We want a home gym for one person training alone in a spare room: a steel cage with a guided barbell (a Smith machine), places to rest and catch a free barbell, a pull-up bar, two high cable handles, chest-fly arms and a low pull, plus a separate bench with an adjustable back and a leg lever. People use their own Olympic plates, with 51 mm holes and up to 450 mm across, and a standard free bar with 1,310 mm between its collars. They also need somewhere to park spare plates. We expect to sell 3,000 a year.

It has to take a 120 kg user, 120 kg on the guided bar, 80 kg on the cable stations and 40 kg on the leg lever. The guided bar needs 1.1 m of travel, parking places no more than 170 mm apart, and something that catches it if the lifter fails. The low handle, and both high handles pulled together, need 1.1 m of pull. What you load should be what you feel at the low handle. The fly arms should swing at least 75 degrees. The bench seat should be 420 to 530 mm high, the back should go from nearly flat to at least 60 degrees, and the leg lever should swing 90.

Ceilings are 2.4 m and the machine can't be wider than 2.2 m. It ships flat in cartons up to 2.2 m long, and the owner builds it with hand tools. Keep it under 160 kg without plates. We're a tube and sheet-steel shop that welds by hand in jigs, and steel press dies only make sense for us from about 5,000 pieces a year.

The designer's answer:

**What the loads and the room ask for**

I size for about 136 kg (1,335 N) on the user's places and the guided bar, 885 N on the cable weight and 440 N on the leg lever. That leaves a little over a tenth above the brief. The user trains alone, so parking and catching must work without a helper.

The 2.4 m ceiling sets the pull-up bar. At 2,075 mm to its centre it leaves 312 mm above it for the head. The 2.2 m carton lets uprights, rods and bar stay in one piece.

**Side frames that open toward the front**

The uprights are 750 mm apart at the back and 1,164 mm at the front, with side frames splayed 15 degrees. Parallel sides at 750 mm would leave 680 mm between uprights, too little for hands on a barbell. Parallel sides at 1,164 mm would work, but make both crossbeams 414 mm longer, about 2.2 kg of tube in a machine that is already heavy. The splay also carries the high handles outward.

The brackets that hold the free bar span 1,254 mm, 28 mm inside its collars on each side. They hang on 16 mm pegs, nine a side at 150 mm pitch. The guided bar parks on the same pegs.

The pull-up bar is 25 x 5 mm tube in S355. Taken as simply supported over 963 mm, 1,335 N gives 321 N·m, or 240 MPa. A 2 mm wall would see 417 MPa and yield. Both figures are for a user hanging still. The 5 mm wall yields at about 1.5 times that load, so swinging must be worked out before release.

**A guided bar that stays parked**

A 25 mm C45 bar runs through two sliders on vertical rods. A 30 x 2 mm tube turns on it between the sliders and carries two hooks. The lifter raises the bar, twists the tube back and trains; twisting forward parks it. The hooks' throats open downward, so the load keeps them shut. A heel on each hook ends the twist at 25 degrees.

With hands 500 mm apart and 667 N at the middle of each sleeve, the bending is 667 x 0.555 = 370 N·m. Bar and tube share it, at about 152 MPa in the tube. Across the shoulders is worse: taken as held at its middle, the bar sees 667 x 0.805 = 537 N·m and the tube 221 MPa. That is too near the yield of S235 for a moving load, so the tube needs S355 or a thicker wall.

Below each slider a stop swings about the rod and hooks on a chosen peg. It holds the load about 120 mm off the peg, so each rod resists up to 80 N·m: 52 MPa in a solid 25 mm rod, 104 MPa in a 25 x 2 mm tube. A drop multiplies both. The tubes would save about 10.6 kg, but I keep solid C45 because this is what catches the lifter's load.

**One weight for every cable**

Separate weights for the handles, fly arms and low pull would each need a post and their own plates. Separate cables to one weight would leave the idle ones slack. So one carriage on a rear post serves all, and every station shortens the same lower cable. Ball stops and a stop plate hold the idle stations.

The lower cable pulls down a pair of floating plates by half the handle's travel. The carriage cable, looped under their upper pulley, doubles that. One millimetre at the low handle is therefore one millimetre at the carriage, and the forces match. Spare holes in the floating plates take up slack. A strap stops the carriage after 1,245 mm, before its cable eye reaches the pulley.

The handles share a cable that lifts a single pulley. Each feels half the weight, about 460 N with the carriage's own mass. Their pulley heads swivel on hollow stems with the cable running through, and a grooved roller carries the cable in a forward pull.

Each fly arm winds cable on a track of 114.5 mm effective radius. Full load asks for 920 x 114.5 / 260 = 405 N at a pad 260 mm from the pivot.

**Plates on 25 mm bars**

Solid 50 mm steel ends would fit Olympic plates, but each 200 mm length weighs 3.1 kg against 0.8 kg for 25 mm rod. I use 25 mm rod under ribbed polypropylene sleeves of 50 mm. A tapped steel ring inside each takes the set screw's thrust, so the plastic doesn't.

**The bench**

A pin in a drilled quadrant holds a back only if it is pushed home. I use a prop that drops behind one of four teeth on the spine, where the user's weight wedges it. The back stands at 3, 27, 46 and 69 degrees.

The spine is 50 x 50 x 2 mm tube over 1,177 mm between feet. In a press it bears lifter and bar together, 2 x 1,335 = 2,670 N. At mid-span that gives 786 N·m, about 138 MPa; the back rails, hinge and prop must still be worked out for it.

**Making 3,000 a year**

- Frames are sawn, drilled S235 tube, hand welded in jigs and powder coated. S355 goes where bending is highest: pegs, hooks, pull-up bar, middle upright, fly-arm pins and stop, back rails.
- Most brackets are laser cut and folded, which asks for one thickness each. Pulley forks, at 24,000 a year, and cable retainers earn progressive dies.
- Pulleys are nylon moulded round their bearings. Pivot bushes and slider liners are moulded nylon too, with draft. The fly arms turn in sintered bronze, and the pulley axles' bushes are sintered steel.
- A one-piece sleeve would need a long core with no room for draft. Each is two moulded halves, hot-plate welded.
- Pads are routed plywood, moulded foam and vinyl.

Bearings, finished cables, chain, snap hooks, strap handles, spring collars, tube plugs and M6 to M10 fasteners are bought.

**Order of building**

1. Join the rear uprights, crossbeams and middle upright, then add the bases and front uprights.
2. Thread the guided bar through its sliders and turning tube, push the rods through the sliders, slide the stops on from below, and lower the whole into the bases. Close the top with beams and pull-up bar.
3. Add the low beam, upper beam, and post with its carriage.
4. Fit the fly arms and floating pulleys, then the guided bar's sleeves, the storage pegs and the rests.
5. Fit the pulley heads, run the cables, set the slack and clip on the handles. Then build the bench.

**Check against the brief**

- Ceiling 2.4 m: met, 2,145 mm over the pulley heads.
- Width 2.2 m: met, 1,947 mm over the guided bar.
- Carton 2.2 m: met, longest welded piece 1,959 mm.
- Hand-tool assembly: met, bolts and screws throughout.
- Under 160 kg: missed, at 171.5 kg. The solid rods weigh 15 kg of that; tubular ones would save 10.6 kg and still leave it just over.
- Plates and free bar: met at the training stations, with 50 mm sleeves. With 450 mm plates on the free bar, the guided bar has to be parked well above or below it.
- Catching the free bar: not shown. Two 177 mm arms on the pegs are there for it; their reach in a failed press and their strength in a drop must be worked out.
- Parking spare plates: met. The storage pegs are 460 mm apart, which leaves 10 mm between two 450 mm plates. At 420 mm, the peg beside a 450 mm plate would take 390 mm at most.
- Parking pitch: met, 150 mm.
- Guided travel: met, 1,270 mm with the stops on the lowest pegs.
- Catching the bar: not met. The stops have no buffer, and I estimate the rods bear a drop of about 100 mm at full load, no more. A failed press can fall further, and a buffer soft enough for that would let the bar sink onto the lifter. Stops and rods must be strengthened to hold a full-load fall from arm's length, bent if need be but clear of the lifter, and drop-tested for it.
- Loads of 120, 120, 80 and 40 kg: to be tested; the stresses above are calculated. None covers the cable stations or the leg lever, whose arms, pins and frames have to be calculated first.
- Cable travel: met, 1,245 mm at the low handle and at both high handles together. One high handle alone lifts the weight half as far.
- Weight felt at the low handle: met as a 1:1 ratio. Friction is to be tested, and the carriage adds about 35 N.
- Fly arms: met, 90 degrees.
- Bench: met, with the seat at 475 mm, the back from 3 to 69 degrees and the lever swinging 140.

One more weak spot is the room round the parking hooks. When twisted back they pass the nearest bolt heads by an estimated 6 mm, and sag and play can use 4 of it. What is left must be checked with the bar fully loaded.

The model that follows doesn't yet have the strengthened catch or the stronger turning tube. It can't be released until the catch has passed its drop test, the bench is checked for lifter and bar together and the other open points are closed. Would you accept about 172 kg plus what the stronger catch adds, since lighter rods would weaken it?

design.py (build123d, millimetres) builds the pieces and their assembly, and ends with product, the parts list, where each made piece names the folder of its shop programs. Part 1 of 3:

FILE: design.py
from collections import defaultdict, namedtuple
from contextlib import contextmanager
from math import acos, asin, atan2, ceil, cos, degrees, hypot, radians, sin, sqrt, tan

from build123d import *


# Stock: tubes as (width, height, wall) or (diameter, wall)
SHEET, PLATE, REST_PLATE, WEB_PLATE, THICK_PLATE, TAP_PLATE = 3, 4, 5, 6, 8, 10
BEAM, BASE, UPRIGHT, FRAME = (45, 45, 2), (50, 70, 2), (70, 50, 1.9), (50, 50, 2)
STUB, RAIL, SLAT, PERCH, YOKE, CARRIAGE = (38, 38, 2), (25, 25, 2), (30, 15, 1.5), (40, 20, 2), (25, 45, 2), (55, 55, 2)
SPACER, HOUSING, BOSS, RUNNER, LIGHT = (16, 2.5), (40, 4.5), (38.1, 6.35), (45, 2), (25, 1.5)
HEAD_TUBE, HINGE, CRUSH, STOP_BAR = (40, 7), (20, 4.5), (20, 4.5), (40, 15, 150)
LIFTING, STEM, CHIN, SWIVEL, LOW_GRIP, PROP_SLEEVE = (30, 2), (25, 3), (25, 5), (26, 7.5), (33, 4.5), (23, 4)
ROD, GUARD_PIN, STOP_PIN, HALF, THREAD = 25, 8, 19, BEAM[0] / 2, 22
M6_HOLE, M8_HOLE, M10_HOLE, HEAD_HOLE, ROD_HOLE, PRESS, LAND, DRAFT = 6.5, 9, 11, 16, 25.5, 0.08, 2.5, 0.7
FIT, SLIP = 1, 0.25  # room for tube tolerance and paint in a fork; for a bar in the hole that it is welded into
BARB, BARB_AT, SKIRT, DIMPLE, BUSH_SEAT, BUSH_DEPTH, ARM_BUSH = 3, 12, 20, 4, 32, 14, 19
FLANGE_PLATE, FLANGE_BOLT = (120, 45), 42
END_PLATE, END_HOLES = 105, (22.5, 82.5)

# Side frames: distances run forward from the rear upright
REAR_X, REAR_Y, SPLAY, TOP = 375, 9, 15, 1955
ROD_AT, FRONT_AT, BASE_END = 635, 800, 1090
REAR_FACE, FRONT_BACK, FRONT_FACE, FLANK = UPRIGHT[1] / 2, FRONT_AT - UPRIGHT[1] / 2, FRONT_AT + UPRIGHT[1] / 2, UPRIGHT[0] / 2
BASE_Z, BASE_TOP, BASE_BOLTS = PLATE + BASE[1] / 2, PLATE + BASE[1], (-19, 19)
BASE_START, BEAM_START, BEAM_END, BEAM_Z = REAR_FACE + TAP_PLATE, REAR_FACE + 8, FRONT_BACK - TAP_PLATE, TOP - HALF
ROD_FOOT, ROD_HEAD = PLATE + BASE[2], TOP - BEAM[2]
LOW_Z, HIGH_Z, CROSS_END, SOCKET, SOCKET_HOLES = 32, TOP - FRAME[0] / 2, 333, 95, (18, 68)
SOCKET_X = REAR_X - FLANK / cos(radians(SPLAY)) + REAR_Y * tan(radians(SPLAY)) - SOCKET
SOCKET_BOLTS = [side * (SOCKET_X + x) for side in (-1, 1) for x in SOCKET_HOLES]
PEG, PEG_LENGTH, PEGS = 16, 122, range(400, 1601, 150)
FACING, RIVETS, RIVET = (305, 1625, 0.6), (325, 690, 970, 1290, 1610), 4
STORAGE, STORAGE_PEG, BEAM_BOLT = (295, 755), 270, 32
CAP_DEPTH, CAP_WALL, CAP_STRETCH, NOTCH = 38, 4, 0.8, (BASE[0] + FIT, 4.5)
REST_BAND, REST_LENGTH, SAFETY_LENGTH, REST_LIP = (-100, -40), 117, 177, (66, 82)
CHIN_Z, CHIN_HALF, CHIN_SLOPE, CHIN_LEG, CHIN_HOLES, CHIN_RADIUS = 2075, 320, 35, 255, (20, 58), 75

# Guided bar
ROD_X, ROD_Y = REAR_X + ROD_AT * sin(radians(SPLAY)), REAR_Y - ROD_AT * cos(radians(SPLAY))
BAR_AHEAD, BAR_HALF, HOOK_X, HOOK_RISE, PIN_RISE, PIN_PLAY = 55, 970, 522, 122, 40, 1
HOOK_THROAT, HOOK_BACK, HOOK_NOSE, HOOK_FLARE = 11, 32, 20, 20
BAR_Y, BAR_Z = ROD_Y - BAR_AHEAD, PEGS[7] - HOOK_RISE
HOOK_REACH = FRONT_AT / cos(radians(SPLAY)) - (HOOK_X - REAR_X) * tan(radians(SPLAY)) - REAR_Y + BAR_Y
PIN_REACH = HOOK_REACH - (REAR_FACE + PIN_PLAY + STOP_PIN / 2) / cos(radians(SPLAY)) - THICK_PLATE / 2 * tan(radians(SPLAY))
LIFT_HALF, BOSS_LENGTH, SLIDER, STOP, STOP_IN = HOOK_X + 5, 108, 180, 106, 60
BOSS_LAND, BOSS_RELIEF = 14, 30
STOP_TURN, STOP_SWING = 25, (-6, 320)  # clear of the pegs; until the hook meets the upright
GLIDE_FLANGE = 3
GLIDE_WAIST = (GLIDE_FLANGE - SKIRT) / 2  # the bore is drafted both ways from its middle
UNHOOK, HOOK_TURN = 35, 25  # the bar is lifted, then turned off its pegs
HEEL, HEEL_WIDTH = 42, 16  # a heel on each hook ends that turn on the slider tube, clear of rod, top beam and cheek
OLYMPIC, SLEEVE, BAR_SLEEVE, SLEEVE_SCREW, SLEEVE_FLANGE = 50, 196, 330, 20, 64  # Olympic plates have a 51 mm bore
SLEEVE_WALL, SLEEVE_RIB, RIB_PITCH, SLEEVE_BORE, SLEEVE_RING = 3.5, 2.2, 25, 25.8, (42.4, 8)
MELT, SEAM_LIP, FLASH_TRAP = 0.8, 0.8, (1, 1.5)  # what each half loses in the weld; the lip, and the trap's width and depth

# Pulleys and crossover
PULLEY, SMALL_PULLEY, GROOVE, GROOVE_HALF, HUB, CABLE = 95, 64, 8, 8.5, 26, 5
WRAP, SMALL_WRAP = (PULLEY + CABLE) / 2 - GROOVE, (SMALL_PULLEY + CABLE) / 2 - GROOVE
BEARING, RETAINER = (30, 9), (20, 25, 2)  # outside and width of the bearing's outer ring; width, height and thickness of the strip
FORK_AXLE, FORK_WIDTH, FORK_HALF, HEAD_GAP = 54, 40, HUB / 2 + SHEET, HUB + 0.2
CORNER_AT, CHEEK, CHEEK_AXLES, CHEEK_PINS = 38, PLATE, ((737, 51), (813, 68)), ((737, 11), (803, 107))
HEAD_RISE, HEAD_SOCKET, HEAD_SLEEVE, HEAD_SCREWS, HEAD_STEM = 15, (35, 180), 80, (25, 55), 106
SOCKET_DROP = HALF - BEAM[2] - HOUSING[0] / 2  # the screws draw the head's sleeve against the top wall
HEAD_AXLE, HEAD_ROLLER, HEAD_PIN, HEAD_RIM = (60, -WRAP), (125, -54), (58, 11.5), 52
CABLE_ROLLER, ROLLER_BORE, ROLLER_ROOT, ROLLER_GROOVE = (26, 25), 8.5, 20, 8
BALL, NIPPLE, CONNECTOR, EYE_DROP = 36, 9, (13, 22, 2), 44
BALL_SEAT = sqrt(BALL ** 2 - (NIPPLE + 1) ** 2) / 2
NIPPLE_SEAT, HOOK_EYE = BALL_SEAT + CONNECTOR[2], EYE_DROP - 2
BUSH_FLANGE, COLLAR, HOOK_SPAN, HOOK_BEND, HOOK_GATE, STRAP_SWING = 3, 14, 58, 11, 28, 24

# Rear frame and carriage
POST_Y, POST_TOP, POST_AXLE, LOW_AXLE, LOW_BACK, WINDOW = 455, 1850, 1688, 110, 9, (28, 104, 6)
POST_BOLTS = [z for hole in END_HOLES for z in (LOW_Z - HALF + hole, POST_TOP - hole)]
MIDDLE_FOOT, MIDDLE_HEAD = LOW_Z + HALF + SHEET, HIGH_Z - HALF - PLATE
SADDLE_HALF = (BEAM[0] + FIT) / 2 + SHEET
LOW_START, LOW_END, LOW_FORKS = SADDLE_HALF + PLATE, POST_Y - HALF - TAP_PLATE, (169, 269, 369)
UPPER_RISE, UPPER_Z, ANCHOR_AT, DROP_AT, DROP_UP, PERCH_AT = 13, 1826, 128, 283, 10, 384
UPPER_LENGTH, DROP_X = (LOW_END - HALF - PLATE) / cos(radians(UPPER_RISE)), HALF + FORK_HALF
PERCH_HALF = DROP_X + WRAP + 18
CARRIAGE_Z, CARRIAGE_LENGTH, LOAD_Z, LOAD_HALF, LUG_HOLE, SHELF_Z, SHELF_Y = 300, 90, 315, 268, 47, 205, 508
CUSHION, TOP_STOP, POST_GUARD = 20, 95, 53  # rubber under the carriage, and its stop below the pulley
LOAD_Y, STUB_TOP = POST_Y + (CARRIAGE[0] + ROD) / 2, LOAD_Z - ROD / 2 - CUSHION
LINK_Z, LINK_HOLES, SINGLE_Z, TWIN_Y, TWIN_Z, FORK_LUG = 1534, (0, 118, 138, 158, 178), 368, 88, 446, 22
FOOTPLATE, BEAM_ANGLE, FOOT_ANGLE = (355, 235), 60, 48

# Butterfly
PIN_X, PIN_Y, ARM_Z, MOUNT_Z, PIN_BOSS = 130, -260, 1626, 1682, 54
PIN_WASHER = 2.5  # ISO 7093, M10
ARM_TAIL, ARM_OUT, ARM_DROP, ARM_RADIUS, ARM_PIN, FOAM, ARM_FOAM = 70, 260, 616, 140, 109, 100, 300
TRACK, TRACK_RIM, TRACK_GAP, TRACK_ARC, TRACK_EYE, ARM_SWING = 112, 130, 20, (42, 123), (118, 25), 90
TRACK_Z, FLY_WIND = HALF - SHEET - TRACK_GAP / 2, radians(ARM_SWING) * (TRACK + CABLE / 2)
SWIVEL_X, SWIVEL_Y, SWIVEL_TURN, SWIVEL_TUBE, SWIVEL_AXLE, SUPPORT_HALF = 45, 100, 32, 92, 62, 65
STOP_PLATE, BUMPER, PAD_Z = (2 * (PIN_X - HALF), 94), (40, 38, 5), 610

# Pads: length, half width at the start, at the widest place, where that lies, half width at the end; and their screws
Pad = namedtuple("Pad", "length start wide at end screws")
WALL_PAD = Pad(600, 100, 130, 330, 100, [(0, 150), (0, 440)])
RAIL_X = 60
BACK_PAD = Pad(735, 128, 152, 240, 88, [(x, y) for x in (-RAIL_X, RAIL_X) for y in (100, 640)])
SEAT_PAD = Pad(345, 128, 146, 115, 92, [(x, y) for x in (-65, 65) for y in (70, 250)])
PAD, PAD_EDGE = 60, 15
BOARD, VINYL, TUCK = 12, 1, 15

# Bench
FOOT_Y, FOOT_HALF, FOOT_Z, KNEE_Y, SPINE_Z, SLOPE, STAND_Y, STAND_TOP = -760, 248, PLATE + 25, -1485, 372, 25, -1937, 565
SIDE, CLIP_HALF = FRAME[0] / 2, (FRAME[0] + FIT) / 2 + SHEET
SLOPE_LENGTH, LEVEL_LENGTH = (FOOT_Y - SIDE - PLATE - SHEET - KNEE_Y) / cos(radians(SLOPE)), KNEE_Y - STAND_Y - SIDE
BOW_HALF, BOW_RADIUS, BOW_ANGLE, BOW_LEG, GUSSET_BOLTS, GUSSET_END = 76, 150, 60, 188, (52, 102), 122
HINGE_AT, HINGE_TUBE, BACK_RAIL, INCLINE, BACK_AT, SEAT_Y, SEAT_BAR_HALF = 5, 2 * RAIL_X - RAIL[0] - 1, (-15, 745), 27, 40, -1524, 90
PROP_AT, PROP, PROP_GRIP, TOOTH, TOOTH_PITCH, CLIP_BOLT = 300, 382, 150, (12, 42), 135, SHEET + SIDE
PROP_BEVEL = 20  # the toe leads, so the load wedges it under the tooth
PIVOT_Y, PIVOT_Z, KNEE_ROLLER, LEVER_RISE, LEVER, LEVER_ROLLER = -2052, 552, (-74, -41), 15, (-25, 375), 348
LEG_AT, LEG_LEAN, LEG, LEG_PEG, LEG_ROLLER, LEG_BEND, BUFFER = 10, 8, 340, 258, 308, 22, 28
ROLLER, KNEE_GAP, LEVER_GAP = 175, SIDE + SHEET + 0.2, HALF + 0.2
LEG_Y = PIVOT_Y - LEG_AT * cos(radians(LEVER_RISE)) - HALF * sin(radians(LEVER_RISE)) + LEG_PEG * sin(radians(LEG_LEAN))
PEG_TAIL = (STAND_Y - SIDE - LEG_Y - BUFFER / 2 * sin(radians(LEG_LEAN))) / cos(radians(LEG_LEAN)) - BUFFER
PEG_NECK, PEG_RADIUS, PEG_FLANGE = 26, 40, 75  # the flange is set out, so that a 450 mm plate on it clears the leg

# Attachments
LINKS, LINK_PITCH, LOW_BAR_HALF, LOW_BAR_DROP, LOW_BAR_LEG, LOW_BAR_RADIUS, GRIP = 15, 24, 100, 13, 130, 150, 105
LOW_SWIVEL, EYE_LUG, V_SPAN, V_RISE, V_ROD, V_GRIP, V_APART, V_RADIUS = 36, 24, 54, 115, 12, 180, 71, 20

X, Y, Z, O = Vector(1, 0, 0), Vector(0, 1, 0), Vector(0, 0, 1), Vector()
SIDES = (-1, 1)
UP = (Align.CENTER, Align.CENTER, Align.MIN)


# ---------------------------------------------------------------- features
def polar(radius, angle):
    return Vector(radius * cos(radians(angle)), radius * sin(radians(angle)))


def section(stock, plane=Plane.XY):
    """The face of a rectangular tube, a round tube or a bar."""
    with BuildSketch(plane) as sketch:
        if not isinstance(stock, tuple):
            Circle(stock / 2)
        elif len(stock) == 2:
            Circle(stock[0] / 2)
            Circle(stock[0] / 2 - stock[1], mode=Mode.SUBTRACT)
        else:
            w, h, wall = stock
            RectangleRounded(w, h, 2 * wall)
            RectangleRounded(w - 2 * wall, h - 2 * wall, wall, mode=Mode.SUBTRACT)
    return sketch.sketch


def length_of(stock, start, end, bevels=(0, 0)):
    """Stock along z, its ends cut square or tilted about x."""
    spare = 40 if any(bevels) else 0
    extrude(section(stock, Plane.XY.offset(start - spare)), end - start + 2 * spare)
    if spare:
        for z, bevel, keep in zip((start, end), bevels, (Keep.TOP, Keep.BOTTOM)):
            split(bisect_by=Plane((0, 0, z), z_dir=(0, -tan(radians(bevel)), 1)), keep=keep)


def bent(stock, corners, radius):
    """Stock bent round the corners of a path in the xz plane."""
    with BuildLine(Plane.XZ) as path:
        FilletPolyline(*corners, radius=radius)
    start, towards = (Plane.XZ.from_local_coords(tuple(c)) for c in corners[:2])
    sweep(section(stock, Plane(start, x_dir=Y, z_dir=towards - start)), path.line)


def folded(corners, thickness, width, inside=1):
    """A strip along y, folded at the corners of its middle line in the xz plane."""
    with BuildSketch(Plane.XZ) as sketch:
        with BuildLine():
            FilletPolyline(*corners, radius=(inside + 0.5) * thickness)
        trace(line_width=thickness)
    extrude(sketch.sketch, width / 2, dir=Y, both=True)


def channel(inner, height, width, thickness=SHEET):
    """A U that stands on z = 0."""
    x, z = (inner + thickness) / 2, thickness / 2
    folded([(-x, height), (-x, z), (x, z), (x, height)], thickness, width)


def holes(diameter, way, *points, depth=None):
    with Locations(*[Location(Plane(p, z_dir=way)) for p in points]):
        Hole(diameter / 2, depth)


def stations(*heights):
    return [(0, 0, z) for z in heights]


def tapped(diameter, z, depth):
    """A blind thread down from the end of a bar, with its pilot hole."""
    pilot = {8: 6.8, 10: 8.5}[diameter] / 2
    turned((0, z), (diameter / 2, z), (diameter / 2, z - depth), (pilot, z - depth), (pilot, z - depth - 6), (0, z - depth - 6 - 0.6 * pilot), mode=Mode.SUBTRACT)


def turned(*profile, mode=Mode.ADD):
    with BuildSketch(Plane.XZ) as sketch:
        Polygon(*profile)
    revolve(sketch.sketch, Axis.Z, mode=mode)


def dimple(centre, way):
    """A drilled seat in a bar for the tip of a sleeve's set screw"""
    r, floor = M6_HOLE / 2, ROD / 2 - DIMPLE
    with BuildSketch(Plane(centre, x_dir=way, z_dir=way.cross(Vector(1, 1, 1)))) as sketch:
        Polygon((floor - 1.2, 0), (ROD, 0), (ROD, r), (floor + 0.6 * (r - 2), r))
    revolve(sketch.sketch, Axis(centre, way), mode=Mode.SUBTRACT)


def barb(seat):
    """On a tongue slit from a moulded skirt, toward -x; it snaps into a hole in the tube"""
    with BuildSketch(Plane.XY.offset(-SKIRT)) as slits:
        with Locations(*[(2 - seat, side * (BARB + 1)) for side in SIDES]):
            Rectangle(7, 2)
    extrude(slits.sketch, SKIRT - LAND, taper=DRAFT, mode=Mode.SUBTRACT)
    with BuildSketch(Plane.XZ) as sketch:
        Polygon((1 - seat, -BARB_AT), (-seat - 0.7, -BARB_AT), (-seat - 0.6, -BARB_AT - 1), (1 - seat, -BARB_AT - 7.5))
    extrude(sketch.sketch, BARB / 2, both=True)


def barbed_tube(stock, length):
    with BuildPart() as piece:
        length_of(stock, -length / 2, length / 2)
        holes(8, Y, *[(0, stock[0] / 2, end * (length / 2 - BARB_AT - 3.3)) for end in SIDES], depth=5)
    return piece.part


def far_wall(stock, *heights):
    """An M8 screw's head passes the wall at -y and clamps the one at +y"""
    holes(M8_HOLE, Y, *[(0, stock[1] / 2, z) for z in heights], depth=5)
    holes(HEAD_HOLE, Y, *[(0, -stock[1] / 2, z) for z in heights], depth=5)


def lean(height):
    return height * tan(radians(DRAFT))


def cut(stock, start, end, bevels=(0, 0), cross=()):
    """A sawn length with holes through it: (diameter, direction, heights)."""
    with BuildPart() as piece:
        length_of(stock, start, end, bevels)
        for diameter, way, heights in cross:
            holes(diameter, way, *stations(*heights))
    return piece.part


def plate(thickness, corners, radius, *bores):
    """A flat plate about z = 0 with round corners and holes: (diameter, centres)."""
    with BuildPart() as piece:
        with BuildSketch() as sketch:
            Polygon(*corners)
            fillet(sketch.vertices(), radius)
        extrude(amount=thickness / 2, both=True)
        for diameter, centres in bores:
            holes(diameter, Z, *centres)
    return piece.part


def oblong(width, y0, y1=None):
    y0, y1 = (-y0 / 2, y0 / 2) if y1 is None else (y0, y1)
    return [(-width / 2, y0), (width / 2, y0), (width / 2, y1), (-width / 2, y1)]


def ring(outside, bore, thickness):
    with BuildPart() as piece:
        Cylinder(outside / 2, thickness)
        Hole(bore / 2)
    return piece.part


# ---------------------------------------------------------------- side frames
def make_rear_upright():
    with BuildPart() as piece:
        length_of(UPRIGHT, PLATE, TOP)
        holes(CRUSH[0] + SLIP, Y, *stations(*[BASE_Z + z for z in BASE_BOLTS]))  # the base is screwed on from behind
        holes(M10_HOLE, X, *[(-FLANK, 0, z) for z in STORAGE], depth=5)
        holes(ROD_HOLE, X, *[(FLANK, 0, z) for z in STORAGE], depth=5)
    return piece.part


def make_crush_sleeve(stock, length):
    """Welded through a tube and dressed flush, so that a bolt clamps solid steel"""
    return cut(stock, -length / 2, length / 2)


def make_upright_foot():
    return plate(PLATE, oblong(80, 100), 12)


def make_upright_lid():
    """Closes the upright; its lobe carries the corner pulley."""
    w, d = FLANK, REAR_FACE
    corners = [(w, d), (-w, d), (-w, -12), (-WRAP - 18, -22), (-WRAP - 18, -CORNER_AT - 18), (-WRAP + 15, -CORNER_AT - 18), (-WRAP + 15, -d), (w, -d)]
    return plate(PLATE, corners, 4, (M10_HOLE, [(-WRAP, -CORNER_AT)]))


def make_socket():
    return cut(FRAME, 0, SOCKET, (0, -SPLAY), [(M10_HOLE, Y, SOCKET_HOLES)])


def fork(inner, axle, width, hole, thickness=SHEET):
    with BuildPart() as piece:
        channel(inner, axle + width, width, thickness)
        with BuildSketch(Plane.YZ):
            Rectangle(width, axle, align=(Align.CENTER, Align.MIN))
            with Locations((0, axle)):
                Circle(width / 2)
        extrude(amount=inner, both=True, mode=Mode.INTERSECT)
        holes(hole, X, (0, 0, axle))
    return piece.part


def make_beam_fork():
    return fork(BEAM[0] + FIT, BEAM_BOLT, 44, M10_HOLE)


def crossbeam(way):
    return cut(BEAM, -CROSS_END, CROSS_END, cross=[(M10_HOLE, Y, SOCKET_BOLTS), (M10_HOLE, way, (-FLANGE_BOLT, FLANGE_BOLT))])


def make_bottom_crossbeam():
    return crossbeam(Y)


def make_top_crossbeam():
    return crossbeam(X)


def make_base_tube():
    with BuildPart() as piece:
        length_of(BASE, BASE_START, BASE_END)
        holes(BUSH_SEAT, Y, (0, BASE[1] / 2, ROD_AT), depth=5)
        holes(M8_HOLE, X, (0, 0, ROD_AT))
        holes(SPACER[0] + SLIP, X, *[(0, y, FRONT_AT) for y in BASE_BOLTS])
    return piece.part


def make_base_end():
    return plate(TAP_PLATE, oblong(*BASE[:2]), 4, (10, [(0, y) for y in BASE_BOLTS]))  # M10


def make_base_spacer():
    half = FLANK - UPRIGHT[2] - FIT / 2
    return cut(SPACER, -half, half)  # carries the clamp of the upright's bolts


def cap(stock, depth, wall, crown=3):
    """Soft, and stretched over a tube whose end lies at z = 0; it grips along its whole depth."""
    w, h, r = stock[0] - CAP_STRETCH, stock[1] - CAP_STRETCH, 2 * stock[2]
    with BuildPart() as piece:
        with BuildSketch(Plane.XY.offset(-depth)):
            RectangleRounded(stock[0] + 2 * wall, stock[1] + 2 * wall, r + wall)
        extrude(amount=depth + crown, taper=DRAFT)
        fillet(piece.faces().sort_by(Axis.Z)[-1].edges(), 2)
        with BuildSketch(Plane.XY.offset(-depth)):
            RectangleRounded(w, h, r)
        extrude(amount=depth, taper=DRAFT, mode=Mode.SUBTRACT)
    return piece.part


def make_base_cap():
    return cap(BASE, CAP_DEPTH, CAP_WALL)


def make_front_upright():
    with BuildPart() as piece:
        length_of(UPRIGHT, PLATE, TOP)
        with BuildSketch(Plane.XZ):  # straddles the base
            RectangleRounded(NOTCH[0], 2 * BASE_TOP + 1, NOTCH[1])
        extrude(amount=FLANK, both=True, mode=Mode.SUBTRACT)
        holes(M10_HOLE, X, *stations(*[BASE_Z + z for z in BASE_BOLTS]))
        holes(PEG + SLIP, X, *stations(*PEGS))
        holes(M10_HOLE, Y, *stations(*[TOP - z for z in END_HOLES]))
        holes(RIVET + 0.1, Y, *[(0, -REAR_FACE, z) for z in RIVETS], depth=5)
    return piece.part


def make_peg():
    return cut(PEG, 0, PEG_LENGTH)


def make_facing():
    return plate(FACING[2], oblong(60, 0, FACING[1] - FACING[0]), 2, (RIVET + 0.1, [(0, z - FACING[0]) for z in RIVETS]))


def make_top_beam():
    with BuildPart() as piece:
        length_of(BEAM, BEAM_START, BEAM_END)
        holes(M10_HOLE, X, (0, 0, REAR_FACE + BEAM_BOLT))
        holes(M10_HOLE, Y, (0, HALF, ROD_AT), depth=5)
        holes(ROD_HOLE, Y, (0, -HALF, ROD_AT), depth=5)
    return piece.part


def make_end_plate():
    return plate(TAP_PLATE, oblong(BEAM[0], 0, END_PLATE), 3, (10, [(0, y) for y in END_HOLES]))


def make_backing_plate():
    return plate(SHEET, oblong(BEAM[0], 5, END_PLATE - 5), 4, (M10_HOLE, [(0, y) for y in END_HOLES]))

def make_cheek():
    corners = [(620, -17), (FRONT_BACK - 2, -17), (FRONT_BACK - 2, 4), (FRONT_FACE - 2, 4), (900, 95), (888, 138), (750, 106), (620, 14)]
    return plate(CHEEK, corners, 4, (SPACER[0], CHEEK_AXLES), (GUARD_PIN + SLIP, CHEEK_PINS))


def make_guard_pin(half):
    return cut(GUARD_PIN, -half, half)


def make_head_socket():
    with BuildPart() as piece:
        length_of(BEAM, HEAD_SOCKET[0] - HEAD_SOCKET[1], 0)
        holes(M6_HOLE, Y, *[(0, HALF, -BUSH_FLANGE - z) for z in HEAD_SCREWS], depth=5)
    return piece.part

def chin_path():
    leg = polar(CHIN_LEG, -CHIN_SLOPE)
    return [(-CHIN_HALF - leg.X, leg.Y), (-CHIN_HALF, 0), (CHIN_HALF, 0), (CHIN_HALF + leg.X, leg.Y)]


def chin_holes():
    return [Vector(CHIN_HALF, 0) + polar(CHIN_LEG - back, -CHIN_SLOPE) for back in CHIN_HOLES]


def make_chin_bar():
    with BuildPart() as piece:
        bent(CHIN, chin_path(), CHIN_RADIUS)
        holes(M10_HOLE, Y, *[(side * p.X, 0, p.Y) for p in chin_holes() for side in SIDES])
    return piece.part


def chin_corner():
    """Where the bracket's middle line leaves the front upright's face, in plan."""
    return Vector(REAR_X, REAR_Y) + Vector(-FLANK, -FRONT_FACE - PLATE / 2).rotate(Axis.Z, SPLAY)


def make_chin_bracket(side):
    """Lies on the upright's face, from y = 0 down; its wing turns square to the cage."""
    inward = Vector(-side * cos(radians(SPLAY)), 0, -sin(radians(SPLAY)))
    wing = Plane((-side * FLANK, 0, 0), x_dir=inward, z_dir=inward.cross(Y))
    tip = wing.from_local_coords((100, 0))
    with BuildPart() as piece:
        folded([(side * FLANK, 0), (wing.origin.X, 0), (tip.X, tip.Z)], PLATE, 300)
        with BuildSketch(wing) as outline:
            Polygon((-90, 0), (-90, -END_PLATE), (6, -END_PLATE), (98, 5), (75, 38), (12, 0))
            fillet([v for v in outline.vertices() if v.X > 50], 12)
        extrude(amount=40, both=True, mode=Mode.INTERSECT)
        holes(M10_HOLE, Z, *[(0, -y, 0) for y in END_HOLES])
        holes(M10_HOLE, wing.z_dir, *[wing.from_local_coords((chin_corner().X - p.X, CHIN_Z + p.Y - TOP)) for p in chin_holes()])
    return piece.part


def make_rest_bracket(side):
    """Hugs the upright; the inner ear hangs on a peg at y = 0."""
    eye, (low, high) = REST_PLATE + FACING[2] + REAR_FACE, REST_BAND
    with BuildPart() as piece:
        channel(UPRIGHT[0] + 1, eye + 20, 220, REST_PLATE)
        with BuildSketch(Plane.YZ):
            Polygon((low, 0), (high, 0), (high, eye - 20), (0, eye - 20), (0, eye + 20), (low, eye + 20))
            with Locations((0, eye)):
                Circle(20)
        extrude(amount=UPRIGHT[0], both=True, mode=Mode.INTERSECT)
        with Locations((-side * FLANK, high, 0)):
            Box(30, 100, 200, align=(Align.CENTER, Align.MIN, Align.CENTER), mode=Mode.SUBTRACT)
        holes(PEG + 1, X, (0, -0.5, eye))
    return piece.part


def make_rest_tube(length):
    return cut(BEAM, 0, length, (SPLAY, 0))


def make_rest_lip():
    return plate(SHEET, oblong(*REST_LIP), 5)


def make_rest_rubber(length):
    return plate(SHEET, oblong(BEAM[0] - 8, 8, length - 2), 2)


def make_storage_peg():
    with BuildPart() as piece:
        length_of(ROD, -STORAGE_PEG, 0)
        tapped(10, 0, THREAD)
        dimple((SLEEVE_SCREW - STORAGE_PEG) * Z, X)
    return piece.part


def half_drum(radius, start, end):
    """A cylinder along z, on the +x side only; its ends have draft along x."""
    with BuildPart() as drum:
        with BuildSketch(Plane.XZ):
            Polygon((0, start), (radius + 1, start + lean(radius + 1)), (radius + 1, end - lean(radius + 1)), (0, end))
        extrude(amount=radius + 1, both=True)
        Cylinder(radius, 3 * end, mode=Mode.INTERSECT)
    return drum.part


def sleeve_body(length):
    with BuildPart() as piece:
        add(half_drum(OLYMPIC / 2, 0, PLATE + length + SLEEVE_WALL))
        add(half_drum(SLEEVE_FLANGE / 2, 0, PLATE))
    return piece.part


def make_sleeve(length, welded=True):
    """Half of a ribbed sleeve with a flange on z = 0 and a closed end. A core this long has no room for draft, so two are welded together"""
    end, inside = PLATE + length, OLYMPIC / 2 - SLEEVE_WALL
    screw, cells = end - SLEEVE_SCREW, round((length - 2 * SLEEVE_SCREW) / RIB_PITCH)
    pitch, seat = (end - 2 * SLEEVE_SCREW - SLEEVE_WALL) / cells, (COLLAR + FIT) / 2
    land, depth = SLEEVE_WALL - SEAM_LIP - FLASH_TRAP[0], FLASH_TRAP[1]
    with BuildPart() as piece:
        add(sleeve_body(length))
        with Locations(*stations(*[k * pitch for k in range(cells)])):
            add(half_drum(inside, SLEEVE_WALL, SLEEVE_WALL + pitch - SLEEVE_RIB), mode=Mode.SUBTRACT)
        # Two ribs shut the set screw's ring in
        for low, high in ((screw - SLEEVE_SCREW, screw - seat - SLEEVE_RIB), (screw - seat, screw + seat), (screw + seat + SLEEVE_RIB, end + 0.3)):
            add(half_drum(inside, low, high), mode=Mode.SUBTRACT)
        with Locations((0, 0, -1)):
            Cylinder(SLEEVE_BORE / 2, end - 5, align=UP, mode=Mode.SUBTRACT)
        holes(M6_HOLE, X, (OLYMPIC / 2, 0, screw), depth=5)
        # Inside a lip, wall and ribs stand back from the seam: the flash stays there, off the bore and the plates' seat
        with Locations((0, 0, SEAM_LIP)):
            Box(2 * depth, OLYMPIC - 2 * SEAM_LIP, end - SEAM_LIP, align=UP, mode=Mode.SUBTRACT)
        # Only these lands meet the hot plate. Moulded proud by the melt allowance, they spread into beads until the lips meet
        for low, high in ((SLEEVE_WALL, screw - seat - SLEEVE_RIB), (screw + seat + SLEEVE_RIB, end - depth)):
            with Locations(*[(0, side * (inside + land / 2), (low + high) / 2) for side in SIDES]):
                Box(depth, land, high - low, align=(Align.MIN, Align.CENTER, Align.CENTER))
                if welded:
                    Box(MELT, 2 * land, high - low, align=(Align.MIN, Align.CENTER, Align.CENTER))
                else:
                    Box(MELT, land, high - low, align=(Align.MAX, Align.CENTER, Align.CENTER))
    return piece.part


# ---------------------------------------------------------------- guided bar
def make_guide_rod():
    """Solid, of the weight bar's steel: it takes the couple of a stop that catches the bar"""
    with BuildPart() as piece:
        length_of(ROD, ROD_FOOT, ROD_HEAD)
        holes(M8_HOLE, X, (0, 0, BASE_Z))
        tapped(10, ROD_HEAD, THREAD)
    return piece.part


def make_pivot_bush():
    """Its flange stands on z = 0; what turns in it, or its weight, keeps it in its seat."""
    seat, bore = (BUSH_SEAT + PRESS) / 2, ROD / 2 + 0.2
    with BuildPart() as piece:
        turned((bore, BUSH_FLANGE), (19, BUSH_FLANGE), (19, 0), (seat, 0), (seat, -LAND), (seat - lean(BUSH_DEPTH), -BUSH_DEPTH),
               (bore + lean(BUSH_DEPTH + BUSH_FLANGE), -BUSH_DEPTH))
    return piece.part


def make_glide():
    """Lines the slider and stop tubes; its flange stands on z = 0. Ribs join the sleeve that runs on the rod to the skirt"""
    seat, bore, depth = (RUNNER[0] + PRESS) / 2 - RUNNER[1], ROD / 2 + 0.2, SKIRT
    mouth = bore + lean(GLIDE_FLANGE - GLIDE_WAIST)
    with BuildPart() as piece:
        turned((bore, GLIDE_WAIST), (mouth, GLIDE_FLANGE), (27 - lean(GLIDE_FLANGE), GLIDE_FLANGE), (27, 0), (seat, 0), (seat, -LAND), (seat - lean(depth), -depth),
               (seat - 2.2, -depth), (seat - 2.2 - lean(depth), 0), (bore + 2 + lean(depth), 0), (bore + 2, -depth), (mouth, -depth))
        with BuildSketch():
            with PolarLocations(bore + 1, 6, start_angle=30):
                Rectangle(5.6, 2.4, align=(Align.MIN, Align.CENTER))
        extrude(amount=-depth, taper=DRAFT)
        barb(seat)
    return piece.part


def make_runner(length):
    return barbed_tube(RUNNER, length)


def make_slider_plate():
    with BuildPart() as piece:
        with BuildSketch():
            Circle(35)
            Rectangle(BAR_AHEAD + 15, 70, align=(Align.MAX, Align.CENTER))
        extrude(amount=WEB_PLATE / 2, both=True)
        Hole((BOSS[0] + SLIP) / 2)
    return piece.part


def make_slider_boss():
    """The bar lies on a short land in line with the rod and rocks there as it sags, so the slider stays upright"""
    r = BOSS_RELIEF / 2
    with BuildPart() as piece:
        length_of(BOSS, 0, BOSS_LENGTH)
        turned((0, BOSS_LENGTH), (r, BOSS_LENGTH), (r, BOSS_LAND + 1), (0, BOSS_LAND + 1 - 0.6 * r), mode=Mode.SUBTRACT)
        holes(6, X, (BOSS[0] / 2, 0, BOSS_LAND / 2), depth=15)  # M6
    return piece.part


def make_bar(half):
    with BuildPart() as piece:
        length_of(ROD, -half, half)
        for side in SIDES:
            dimple(side * (half - SLEEVE_SCREW) * Z, X)
    return piece.part


def make_lifting_tube():
    return cut(LIFTING, -LIFT_HALF, LIFT_HALF)


def make_bar_hook():
    """The bar is at the origin, x points forward; the throat opens downward, so the load keeps it shut, and the flared nose draws the peg in."""
    x, y, r, back = HOOK_REACH, HOOK_RISE + PEG / 2 + 0.13 - HOOK_THROAT, HOOK_THROAT, HOOK_BACK
    root = Vector(x, y) + polar(r, HOOK_FLARE)
    tip = Vector(root.X + (root.Y - y + HOOK_NOSE) * tan(radians(HOOK_FLARE)), y - HOOK_NOSE)
    behind = BAR_AHEAD - sqrt((RUNNER[0] / 2) ** 2 - (ROD_X - HOOK_X - THICK_PLATE / 2) ** 2)
    heel = degrees(acos((HEEL_WIDTH / 2 - behind) / HEEL)) - HOOK_TURN
    with BuildPart() as piece:
        with BuildSketch() as sketch:
            Polygon((0, -28), (x - r, 18), (x - r, y), (x - back, y), (x - 46, 68), (0, 28))
            fillet([v for v in sketch.vertices() if 0 < v.Y < y - 1 and v.X > 1], 25)
            Circle(28)
            with Locations(polar(HEEL / 2, heel)):
                SlotCenterToCenter(HEEL, HEEL_WIDTH, rotation=heel)
            with BuildLine():
                Polyline((x - back, y), (x, y), root, tip, tip + 6 * X, (x + back, y))
                ThreePointArc((x + back, y), (x, y + back), (x - back, y))
            make_face()
            with Locations((x, y)):
                Circle(r, mode=Mode.SUBTRACT)
        extrude(amount=THICK_PLATE / 2, both=True)
        Hole((LIFTING[0] + SLIP) / 2)
        holes(14, Z, (PIN_REACH, PIN_RISE))  # the pin is plug welded through it
    return piece.part


def make_hook_pin():
    """Under load it lies along the back of the upright, and keeps the hook's forward pull off the guide rod."""
    return cut(STOP_PIN, 0, 32, (-SPLAY, 0))


def make_stop_hook(side):
    """The rod is on the y axis, x points forward; the peg lies at y = 0."""
    start, peg = polar(RUNNER[0] / 2, 45).X, FRONT_AT - ROD_AT
    with BuildPart() as piece:
        folded([(start, side * start), (STOP_IN, side * STOP_IN), (peg + 40, side * STOP_IN)], THICK_PLATE, 100, inside=2.5)
        with BuildSketch() as outline:
            Polygon((0, -25), (STOP_IN + 12, -25), (STOP_IN + 40, -8), (peg - 9, -8), (peg - 9, PEG / 2), (peg + 9, PEG / 2), (peg + 9, -16), (peg + 25, -16), (peg + 25, 30), (0, 30))
            fillet([v for v in outline.vertices() if abs(v.Y - PEG / 2) < 1 or v.X > peg + 20 and v.Y > 0], 8)
        extrude(amount=2 * STOP_IN, both=True, mode=Mode.INTERSECT)
    return piece.part


# ---------------------------------------------------------------- pulleys and crossover heads
def make_pulley(diameter):
    """Moulded round its bearing, with a lip on each side"""
    r, seat, face = diameter / 2, BEARING[0] / 2, BEARING[1] / 2
    half = [(seat, face), (seat - 1.5, face), (seat - 1.4, face + 2), (seat + 2.5, face + 2), (seat + 2.6, 1.5),
            (r - GROOVE - 3.2, 1.5), (r - GROOVE - 2.8, 4), (r - 8, 8.3), (r - 2, 11), (r, 11), (r, GROOVE_HALF), (r - 6.5, 5.2), (r - GROOVE, 2)]
    with BuildPart() as piece:
        turned(*half, *[(x, -z) for x, z in reversed(half)])
        if diameter == PULLEY:
            with BuildSketch():
                with PolarLocations(seat + 2, 8):
                    Rectangle(r - GROOVE - seat - 3.5, 2, align=(Align.MIN, Align.CENTER))
            extrude(amount=4, both=True, taper=2)
    return piece.part


def make_pulley_fork():
    return fork(HUB, FORK_AXLE, FORK_WIDTH, M10_HOLE)


def make_retainer():
    """A steel strip that the axle bolt clamps; its finger reaches over the pulley's rim and keeps the cable in the groove."""
    width, height, t = RETAINER
    reach = PULLEY / 2 + 1.5 + t / 2
    with BuildPart() as piece:
        folded([(-width / 2, t / 2), (reach, t / 2), (reach, height)], t, width)
        with BuildSketch():
            Circle(width / 2)
            Rectangle(PULLEY, width, align=(Align.MIN, Align.CENTER))
        extrude(amount=height, mode=Mode.INTERSECT)
        Hole(10.5 / 2)
    return piece.part


def make_axle_bush():
    """Passes a 2 mm wall and bears on a pulley's inner ring; its flange stands on z = 0."""
    with BuildPart() as piece:
        turned((5.1, 2), (11, 2), (11, 0), (7.88, 0), (7.88, HUB / 2 - HALF), (5.1, HUB / 2 - HALF))
    return piece.part


def make_cheek_bush():
    with BuildPart() as piece:
        turned((5.1, 2), (11, 2), (11, 0), (7.88, 0), (7.88, HUB / 2 - HALF - CHEEK), (5.1, HUB / 2 - HALF - CHEEK))
    return piece.part


def make_head_sleeve():
    seat, depth = BUSH_SEAT / 2, BUSH_DEPTH + 1
    with BuildPart() as piece:
        length_of(HEAD_TUBE, -HEAD_SLEEVE, 0)
        for z, way in ((0, -1), (-HEAD_SLEEVE, 1)):  # drilled for the bushes
            turned((0, z), (seat, z), (seat, z + way * depth), (0, z + way * (depth + 0.6 * seat)), mode=Mode.SUBTRACT)
        holes(6, Y, *[(0, HEAD_TUBE[0] / 2, -z) for z in HEAD_SCREWS], depth=10)  # M6
    return piece.part


def make_head_stem():
    return cut(STEM, PLATE - HEAD_STEM, PLATE)  # the cable runs through it


def make_head_flange():
    return ring(60, ROD, PLATE)


def make_head_plate():
    with BuildPart() as piece:
        with BuildSketch() as sketch:
            Polygon((PLATE, 22), (PLATE, -22), (14, -50), (102, -60), (130, -73), (144, -54), (113, 22))
            fillet([v for v in sketch.vertices() if v.X > 112], 8)
            with Locations(HEAD_AXLE):
                Circle(HEAD_RIM)
        extrude(amount=SHEET / 2, both=True)
        holes(M10_HOLE, Z, HEAD_AXLE)
        holes(M8_HOLE, Z, HEAD_ROLLER)
        holes(GUARD_PIN + SLIP, Z, HEAD_PIN)
    return piece.part


def make_head_cover():
    with BuildPart() as piece:
        folded([(PLATE, 20.5), (111.5, 20.5), (135.5, -37)], SHEET, HEAD_GAP)
    return piece.part


def make_cable_roller():
    """Keeps the cable on the pulley, and carries it in its groove in a forward pull"""
    with BuildPart() as piece:
        Cylinder(CABLE_ROLLER[0] / 2, CABLE_ROLLER[1])
        Torus((ROLLER_ROOT + ROLLER_GROOVE) / 2, ROLLER_GROOVE / 2, mode=Mode.SUBTRACT)
        Hole(ROLLER_BORE / 2)
    return piece.part


def make_collar(stock):
    with BuildPart() as piece:
        length_of(stock, -COLLAR / 2, COLLAR / 2)
        holes(6, X, (stock[0] / 2, 0, 0), depth=15)  # M6
    return piece.part


# ---------------------------------------------------------------- rear frame and carriage
def window(z, length=WINDOW[1]):
    with BuildSketch(Plane.XZ) as sketch:
        with Locations((0, z)):
            RectangleRounded(WINDOW[0], length, WINDOW[2])
    extrude(sketch.sketch, BEAM[0], both=True, mode=Mode.SUBTRACT)


def make_middle_upright():
    with BuildPart() as piece:
        length_of(BEAM, MIDDLE_FOOT, MIDDLE_HEAD)
        window(LOW_AXLE - 10, WINDOW[1] + 20)
        holes(SPACER[0], X, (0, -LOW_BACK, LOW_AXLE))  # set back, so that the cable's ball meets the footplate before the pulley
        holes(M10_HOLE, Y, *stations(MOUNT_Z - FLANGE_BOLT, MOUNT_Z + FLANGE_BOLT))
        far_wall(BEAM, *[PAD_Z + y for _, y in WALL_PAD.screws])
    return piece.part


def make_flange_plate(thickness):
    return plate(thickness, oblong(*FLANGE_PLATE), 4, (M10_HOLE, [(-FLANGE_BOLT, 0), (FLANGE_BOLT, 0)]))


def make_saddle():
    with BuildPart() as piece:
        channel(BEAM[0] + FIT, SHEET + BEAM[1] - 3, FLANGE_PLATE[0])
        holes(M10_HOLE, X, *[(0, side * FLANGE_BOLT, SHEET + HALF) for side in SIDES])
    return piece.part


def make_footplate():
    with BuildPart() as piece:
        folded([(PLATE, 20), (PLATE, 0), (FOOTPLATE[1], 0)], SHEET, FOOTPLATE[0])
        with BuildSketch():
            with Locations((LOW_AXLE + 4, 0)):
                SlotOverall(124, WINDOW[0])
        extrude(amount=SHEET, both=True, mode=Mode.SUBTRACT)
        holes(M10_HOLE, Z, *[(LOW_Z, side * FLANGE_BOLT) for side in SIDES])
    return piece.part


def make_low_beam():
    return cut(BEAM, LOW_START, LOW_END)


def make_fork_riser():
    return cut(PERCH, -FORK_WIDTH / 2, FORK_WIDTH / 2)  # lets the cable pass under the middle pulley


def make_post():
    with BuildPart() as piece:
        length_of(BEAM, PLATE, POST_TOP)
        window(POST_AXLE)
        holes(SPACER[0], X, (0, 0, POST_AXLE))
        holes(M8_HOLE, X, (0, 0, POST_AXLE + POST_GUARD))
        holes(M10_HOLE, Y, *stations(*POST_BOLTS))
    return piece.part


def make_post_foot():
    return plate(PLATE, oblong(90, 110), 20)


def make_shelf():
    with BuildPart() as piece:
        channel(BEAM[0] - 2 * SHEET, 45, 120)
        with BuildSketch(Plane.YZ):
            Polygon((0, 0), (55, 0), (55, 14), (10, 45), (0, 45))
        extrude(amount=BEAM[0], both=True, mode=Mode.INTERSECT)
    return piece.part


def make_shelf_stub():
    return cut(STUB, SHELF_Z, STUB_TOP - SHEET)


def make_stub_lid():
    return plate(SHEET, oblong(*STUB[:2]), 2 * STUB[2])  # backs the rubber


def make_carriage_bumper():
    return cap(STUB, 25, 3, CUSHION)


def make_upper_beam():
    with BuildPart() as piece:
        length_of(BEAM, 0, UPPER_LENGTH, (UPPER_RISE, UPPER_RISE))
        holes(M10_HOLE, X, (0, 0, ANCHOR_AT), (0, DROP_UP, DROP_AT))
        holes(ROD, Y, (0, -HALF, ANCHOR_AT), depth=5)
    return piece.part


def make_angle(tube, drop):
    """Lies on a tube's top, z = 0, and down its side."""
    with BuildPart() as piece:
        folded([(-tube / 2, PLATE / 2), ((tube + PLATE) / 2, PLATE / 2), ((tube + PLATE) / 2, -drop)], PLATE, FLANGE_PLATE[0])
        holes(M10_HOLE, Z, *[(0, side * FLANGE_BOLT) for side in SIDES])
    return piece.part

def make_perch():
    return cut(PERCH, -PERCH_HALF, PERCH_HALF, cross=[(SPACER[0] + SLIP, Y, [side * (DROP_X + WRAP) for side in SIDES])])


def make_carriage_tube():
    return barbed_tube(CARRIAGE, CARRIAGE_LENGTH)

def make_carriage_liner():
    """Its flange stands on z = 0."""
    seat, bore, depth = CARRIAGE[0] - 2 * CARRIAGE[2] + PRESS, BEAM[0] + 1, SKIRT
    with BuildPart() as piece:
        with BuildSketch():
            RectangleRounded(CARRIAGE[0] + 3, CARRIAGE[1] + 3, 5)
        extrude(amount=3)
        with BuildSketch():
            RectangleRounded(seat, seat, 3)
        extrude(amount=-3)
        extrude(piece.faces().sort_by(Axis.Z)[0], depth - 3, taper=DRAFT)
        with BuildSketch(Plane.XY.offset(-depth)):
            RectangleRounded(bore + 2 * lean(depth + 3), bore + 2 * lean(depth + 3), 3)
        extrude(amount=depth + 3, taper=DRAFT, mode=Mode.SUBTRACT)
        barb(seat / 2)
    return piece.part


def make_carriage_lug():
    y = ROD / 2
    return plate(PLATE, [(-62, y), (62, y), (62, y + 10), (10, LUG_HOLE + 17), (-10, LUG_HOLE + 17), (-62, y + 10)], 3, (M10_HOLE, [(0, LUG_HOLE)]))


def make_floating_plate():
    return plate(SHEET, oblong(FORK_WIDTH, -LINK_HOLES[-1] - 20, 20), 15, (M10_HOLE, [(0, -y) for y in LINK_HOLES]))


def make_lug(reach, hole, width=30, thickness=PLATE):
    with BuildPart() as piece:
        with BuildSketch():
            Rectangle(width, reach, align=(Align.CENTER, Align.MIN))
            with Locations((0, reach)):
                Circle(width / 2)
                Circle(hole / 2, mode=Mode.SUBTRACT)
        extrude(amount=thickness / 2, both=True)
    return piece.part


def make_carriage_stop():
    """Held by the axle and the guard bolt of the post's pulley; it meets the carriage before the cable's eye comes to the pulley"""
    return plate(PLATE, oblong(30, -TOP_STOP, POST_GUARD + 15), 4, (M10_HOLE, [(0, 0)]), (M8_HOLE, [(0, POST_GUARD)]))


# ---------------------------------------------------------------- butterfly
def make_mount_stem():
    return cut(BEAM, HALF + THICK_PLATE, -PIN_Y - YOKE[0] / 2)


def make_yoke():
    with BuildPart() as piece:
        length_of(YOKE, -PIN_X + 14, PIN_X - 14)
        holes(HOUSING[0], Y, *stations(-PIN_X, PIN_X))  # coped to the bosses
    return piece.part


def make_bored_tube(length):
    return ring(HOUSING[0], BUSH_SEAT, length)


def make_arm_bush():
    """Oil-filled bronze, pressed into the bored boss; its flange stands on z = 0"""
    seat, bore = (BUSH_SEAT + 0.06) / 2, (ROD + 0.1) / 2
    with BuildPart() as piece:
        turned((bore, BUSH_FLANGE), (19, BUSH_FLANGE), (19, 0), (seat, 0), (seat, -ARM_BUSH), (bore, -ARM_BUSH))
    return piece.part


def make_stop_spacer():
    with BuildPart() as piece:
        Box(*STOP_BAR)
    return piece.part


def make_stop_plate():
    """The idle arms lean on it with the cable's whole pull."""
    return plate(WEB_PLATE, oblong(*STOP_PLATE), 5)


def arm_path():
    return [(-ARM_TAIL, 0), (ARM_OUT, 0), (ARM_OUT, -ARM_DROP)]


def make_butterfly_arm():
    with BuildPart() as piece:
        bent(BEAM, arm_path(), ARM_RADIUS)
        holes(ROD, Z, O)
    return piece.part


def make_arm_pin():
    with BuildPart() as piece:
        length_of(ROD, -HALF, ARM_PIN)
        tapped(10, ARM_PIN, THREAD)
    return piece.part


def make_track_plate():
    r = TRACK_RIM
    with BuildPart() as piece:
        with BuildSketch():
            with BuildLine():
                Polyline(polar(r, 125), (-45, HALF), (110, HALF), polar(r, 17))
                ThreePointArc(polar(r, 17), polar(r, 70), polar(r, 125))
            make_face()
            with BuildLine():
                Polyline(polar(r - 24, 113), (-22, HALF + 38), polar(r - 24, 38))
                ThreePointArc(polar(r - 24, 38), polar(r - 24, 70), polar(r - 24, 113))
            make_face(mode=Mode.SUBTRACT)
        extrude(amount=SHEET / 2, both=True)
        holes(M10_HOLE, Z, polar(*TRACK_EYE))
    return piece.part


def make_track():
    with BuildPart() as piece:
        with BuildSketch(Plane.XZ):
            with Locations((TRACK - SHEET / 2, 0)):
                Rectangle(SHEET, TRACK_GAP)
        revolve(axis=Axis.Z, revolution_arc=TRACK_ARC[1] - TRACK_ARC[0])
    return piece.part


def make_eye_spacer():
    return cut(SPACER, 2, TRACK_GAP / 2)


def make_arm_bumper():
    return plate(BUMPER[2], oblong(*BUMPER[:2]), 3)


def make_arm_foam():
    with BuildPart() as piece:
        Cylinder(FOAM / 2, ARM_FOAM, align=UP)
        fillet(piece.edges().filter_by(GeomType.CIRCLE), 12)
        with BuildSketch():
            RectangleRounded(BEAM[0] - 1, BEAM[1] - 1, 4)
        extrude(amount=ARM_FOAM, mode=Mode.SUBTRACT)
    return piece.part


def make_lock_ring():
    """The washer on the pin's end, z = 0, holds it on; it carries the arm's weight on the upper bush."""
    depth, bore = ARM_PIN - HALF - 0.5 - PIN_BOSS - 2 * BUSH_FLANGE, (ROD - PRESS) / 2
    with BuildPart() as piece:
        turned((15.5, 0), (16, -depth), (bore + lean(depth), -depth), (bore, -LAND), (bore, 0))
        with BuildSketch(Plane.XY.offset(-depth)):
            with PolarLocations(15.7, 12):
                Rectangle(3.6, 2.6)
        extrude(amount=depth - 3, taper=1)
    return piece.part


def make_support_stem():
    return cut(STUB, HALF + PLATE, SWIVEL_Y - STUB[0] / 2)


def make_support_bar():
    return cut(STUB, -SUPPORT_HALF, SUPPORT_HALF, cross=[(M10_HOLE, Y, (-SWIVEL_X, SWIVEL_X))])


def make_swivel_tube():
    return cut(SWIVEL, -SWIVEL_TUBE, 0)


def make_swivel_ear():
    """Welded to the side of the swivel tube, so that the cable's pull lies in its plane"""
    return make_lug(SWIVEL_AXLE + 3, M10_HOLE, FORK_WIDTH, SHEET)


# ---------------------------------------------------------------- pads
def pad_outline(pad, inset, z=0):
    """Four arcs with round corners."""
    start, end = 8, pad.length - 10
    sides = [[(side * pad.start, start), (side * pad.wide, pad.at), (side * pad.end, end)] for side in SIDES]
    arcs = [[(-pad.start, start), (0, 0), (pad.start, start)], [(-pad.end, end), (0, pad.length), (pad.end, end)], *sides]
    with BuildSketch(Plane.XY.offset(z)) as sketch:
        Rectangle(3 * pad.wide, 3 * pad.length)
        for arc in (Edge.make_three_point_arc(*points) for points in arcs):
            with Locations(arc.arc_center):
                Circle(arc.radius - inset, mode=Mode.INTERSECT)
        fillet([v for v in sketch.vertices() if not 40 < v.Y < pad.length - 40], 35 - inset)
    return sketch.sketch


def cushion(pad, inset, start):
    with BuildPart() as piece:
        extrude(pad_outline(pad, inset, start), PAD - inset - start, dir=Z)
        fillet(piece.faces().sort_by(Axis.Z)[-1].edges(), PAD_EDGE - inset)
    return piece.part


def make_board(pad):
    """Rebated underneath for the cover's edge"""
    with BuildPart() as piece:
        extrude(pad_outline(pad, VINYL, VINYL), BOARD - VINYL, dir=Z)
        extrude(pad_outline(pad, TUCK), VINYL, dir=Z)
        holes(10, Z, *pad.screws)
    return piece.part


def make_foam(pad):
    with BuildPart() as piece:
        add(cushion(pad, VINYL, BOARD))
        holes(24, Z, *[(x, y, BOARD) for x, y in pad.screws], depth=3)
    return piece.part


def make_cover(pad):
    with BuildPart() as piece:
        add(cushion(pad, 0, 0))
        add(cushion(pad, VINYL, VINYL), mode=Mode.SUBTRACT)
        extrude(pad_outline(pad, TUCK), VINYL, dir=Z, mode=Mode.SUBTRACT)
    return piece.part


# ---------------------------------------------------------------- bench
def foot_holes(way):
    """The screw heads pass the underside and stay off the floor"""
    points = [Vector(side * FLANGE_BOLT * way) for side in SIDES]
    holes(M10_HOLE, Y, *[p + SIDE * Y for p in points], depth=5)
    holes(22, Y, *[p - SIDE * Y for p in points], depth=5)


def make_rear_foot():
    with BuildPart() as piece:
        length_of(FRAME, -FOOT_HALF, FOOT_HALF)
        foot_holes(Z)
    return piece.part


def bow_path():
    tangent = BOW_RADIUS * tan(radians(BOW_ANGLE / 2))
    x, leg = BOW_HALF + tangent, polar(BOW_LEG + tangent, BOW_ANGLE)
    return [(-x - leg.X, leg.Y), (-x, 0), (x, 0), (x + leg.X, leg.Y)]


def make_front_foot():
    with BuildPart() as piece:
        bent(FRAME, bow_path(), BOW_RADIUS)
        foot_holes(X)
    return piece.part


def make_foot_pad():
    return plate(PLATE, oblong(50, 40), 4)  # takes the post's load straight to the floor


def make_foot_cap():
    return cap(FRAME, CAP_DEPTH, CAP_WALL)


def make_spine_slope():
    return cut(FRAME, -SLOPE_LENGTH, 0, (SLOPE, SLOPE / 2))


def make_spine_level():
    seat, stand = [KNEE_Y - SEAT_Y + y for _, y in SEAT_PAD.screws[:2]], [KNEE_Y - STAND_Y - y for y in GUSSET_BOLTS]
    return cut(FRAME, 0, LEVEL_LENGTH, (-SLOPE / 2, 0), [(M8_HOLE, X, seat), (M10_HOLE, X, stand)])


def make_spine_end():
    return plate(SHEET, oblong(FRAME[0], 60), 3)


def make_tooth():
    return cut(TOOTH[0], -TOOTH[1] / 2, TOOTH[1] / 2)


def make_hinge_tube():
    return cut(HINGE, -HINGE_TUBE / 2, HINGE_TUBE / 2)


def make_bench_post():
    return cut(FRAME, FOOT_Z + SIDE + PLATE, STAND_TOP)


def make_post_plate():
    return plate(PLATE, oblong(FLANGE_PLATE[0], FRAME[0]), 4, (M10_HOLE, [(-FLANGE_BOLT, 0), (FLANGE_BOLT, 0)]))


def make_gusset():
    """Two cheeks and a web are welded into a saddle that is too deep to fold"""
    corners = [(-20, -60), (SIDE, -60), (65, -SIDE), (GUSSET_END, -SIDE), (GUSSET_END, SIDE), (-20, SIDE)]
    return plate(SHEET, corners, 5, (M10_HOLE, [(x, 0) for x in GUSSET_BOLTS]))


def make_gusset_web():
    """Butts on the post, and sets the cheeks apart for the spine"""
    return plate(SHEET, oblong(FRAME[0] + FIT + SHEET, SIDE, GUSSET_END - 5), 2)


def make_lever_lug():
    """The pivot is at the origin, x points forward."""
    return plate(SHEET, [(-125, -68), (-55, -68), (26, -14), (18, 26), (-125, -8)], 18, (M10_HOLE, [(0, 0)]), (ROD_HOLE, [KNEE_ROLLER]))


def make_back_rail():
    with BuildPart() as piece:
        length_of(RAIL, *BACK_RAIL)
        holes(M10_HOLE, X, *stations(0, PROP_AT))
        far_wall(RAIL, *[BACK_AT + y for _, y in BACK_PAD.screws[:2]])
    return piece.part


def make_prop():
    """Coped to its hinge tube at z = 0."""
    with BuildPart() as piece:
        length_of(RAIL, 3, PROP, (0, PROP_BEVEL))
        holes(HINGE[0], X, O)
    return piece.part


def make_prop_foot():
    """Welded flush into the prop's end; it bears on the tooth"""
    bore = RAIL[0] - 2 * RAIL[2] - SLIP
    return plate(PLATE, oblong(bore, bore - SLIP), 2.5)


def make_prop_handle():
    return cut(PEG, RAIL[0] / 2, 95)


def make_prop_grip():
    return cut(PROP_SLEEVE, 25, 95)


def make_seat_bar():
    with BuildPart() as piece:
        length_of(SLAT, -SEAT_BAR_HALF, SEAT_BAR_HALF)
        far_wall(SLAT, *[x for x, _ in SEAT_PAD.screws[::2]])
    return piece.part


def make_seat_clip():
    return fork(FRAME[0] + FIT, CLIP_BOLT, SLAT[0], M8_HOLE)


def make_lever_arm():
    return cut(BEAM, *LEVER, cross=[(SPACER[0], X, [0]), (ROD_HOLE, X, [LEVER_ROLLER])])
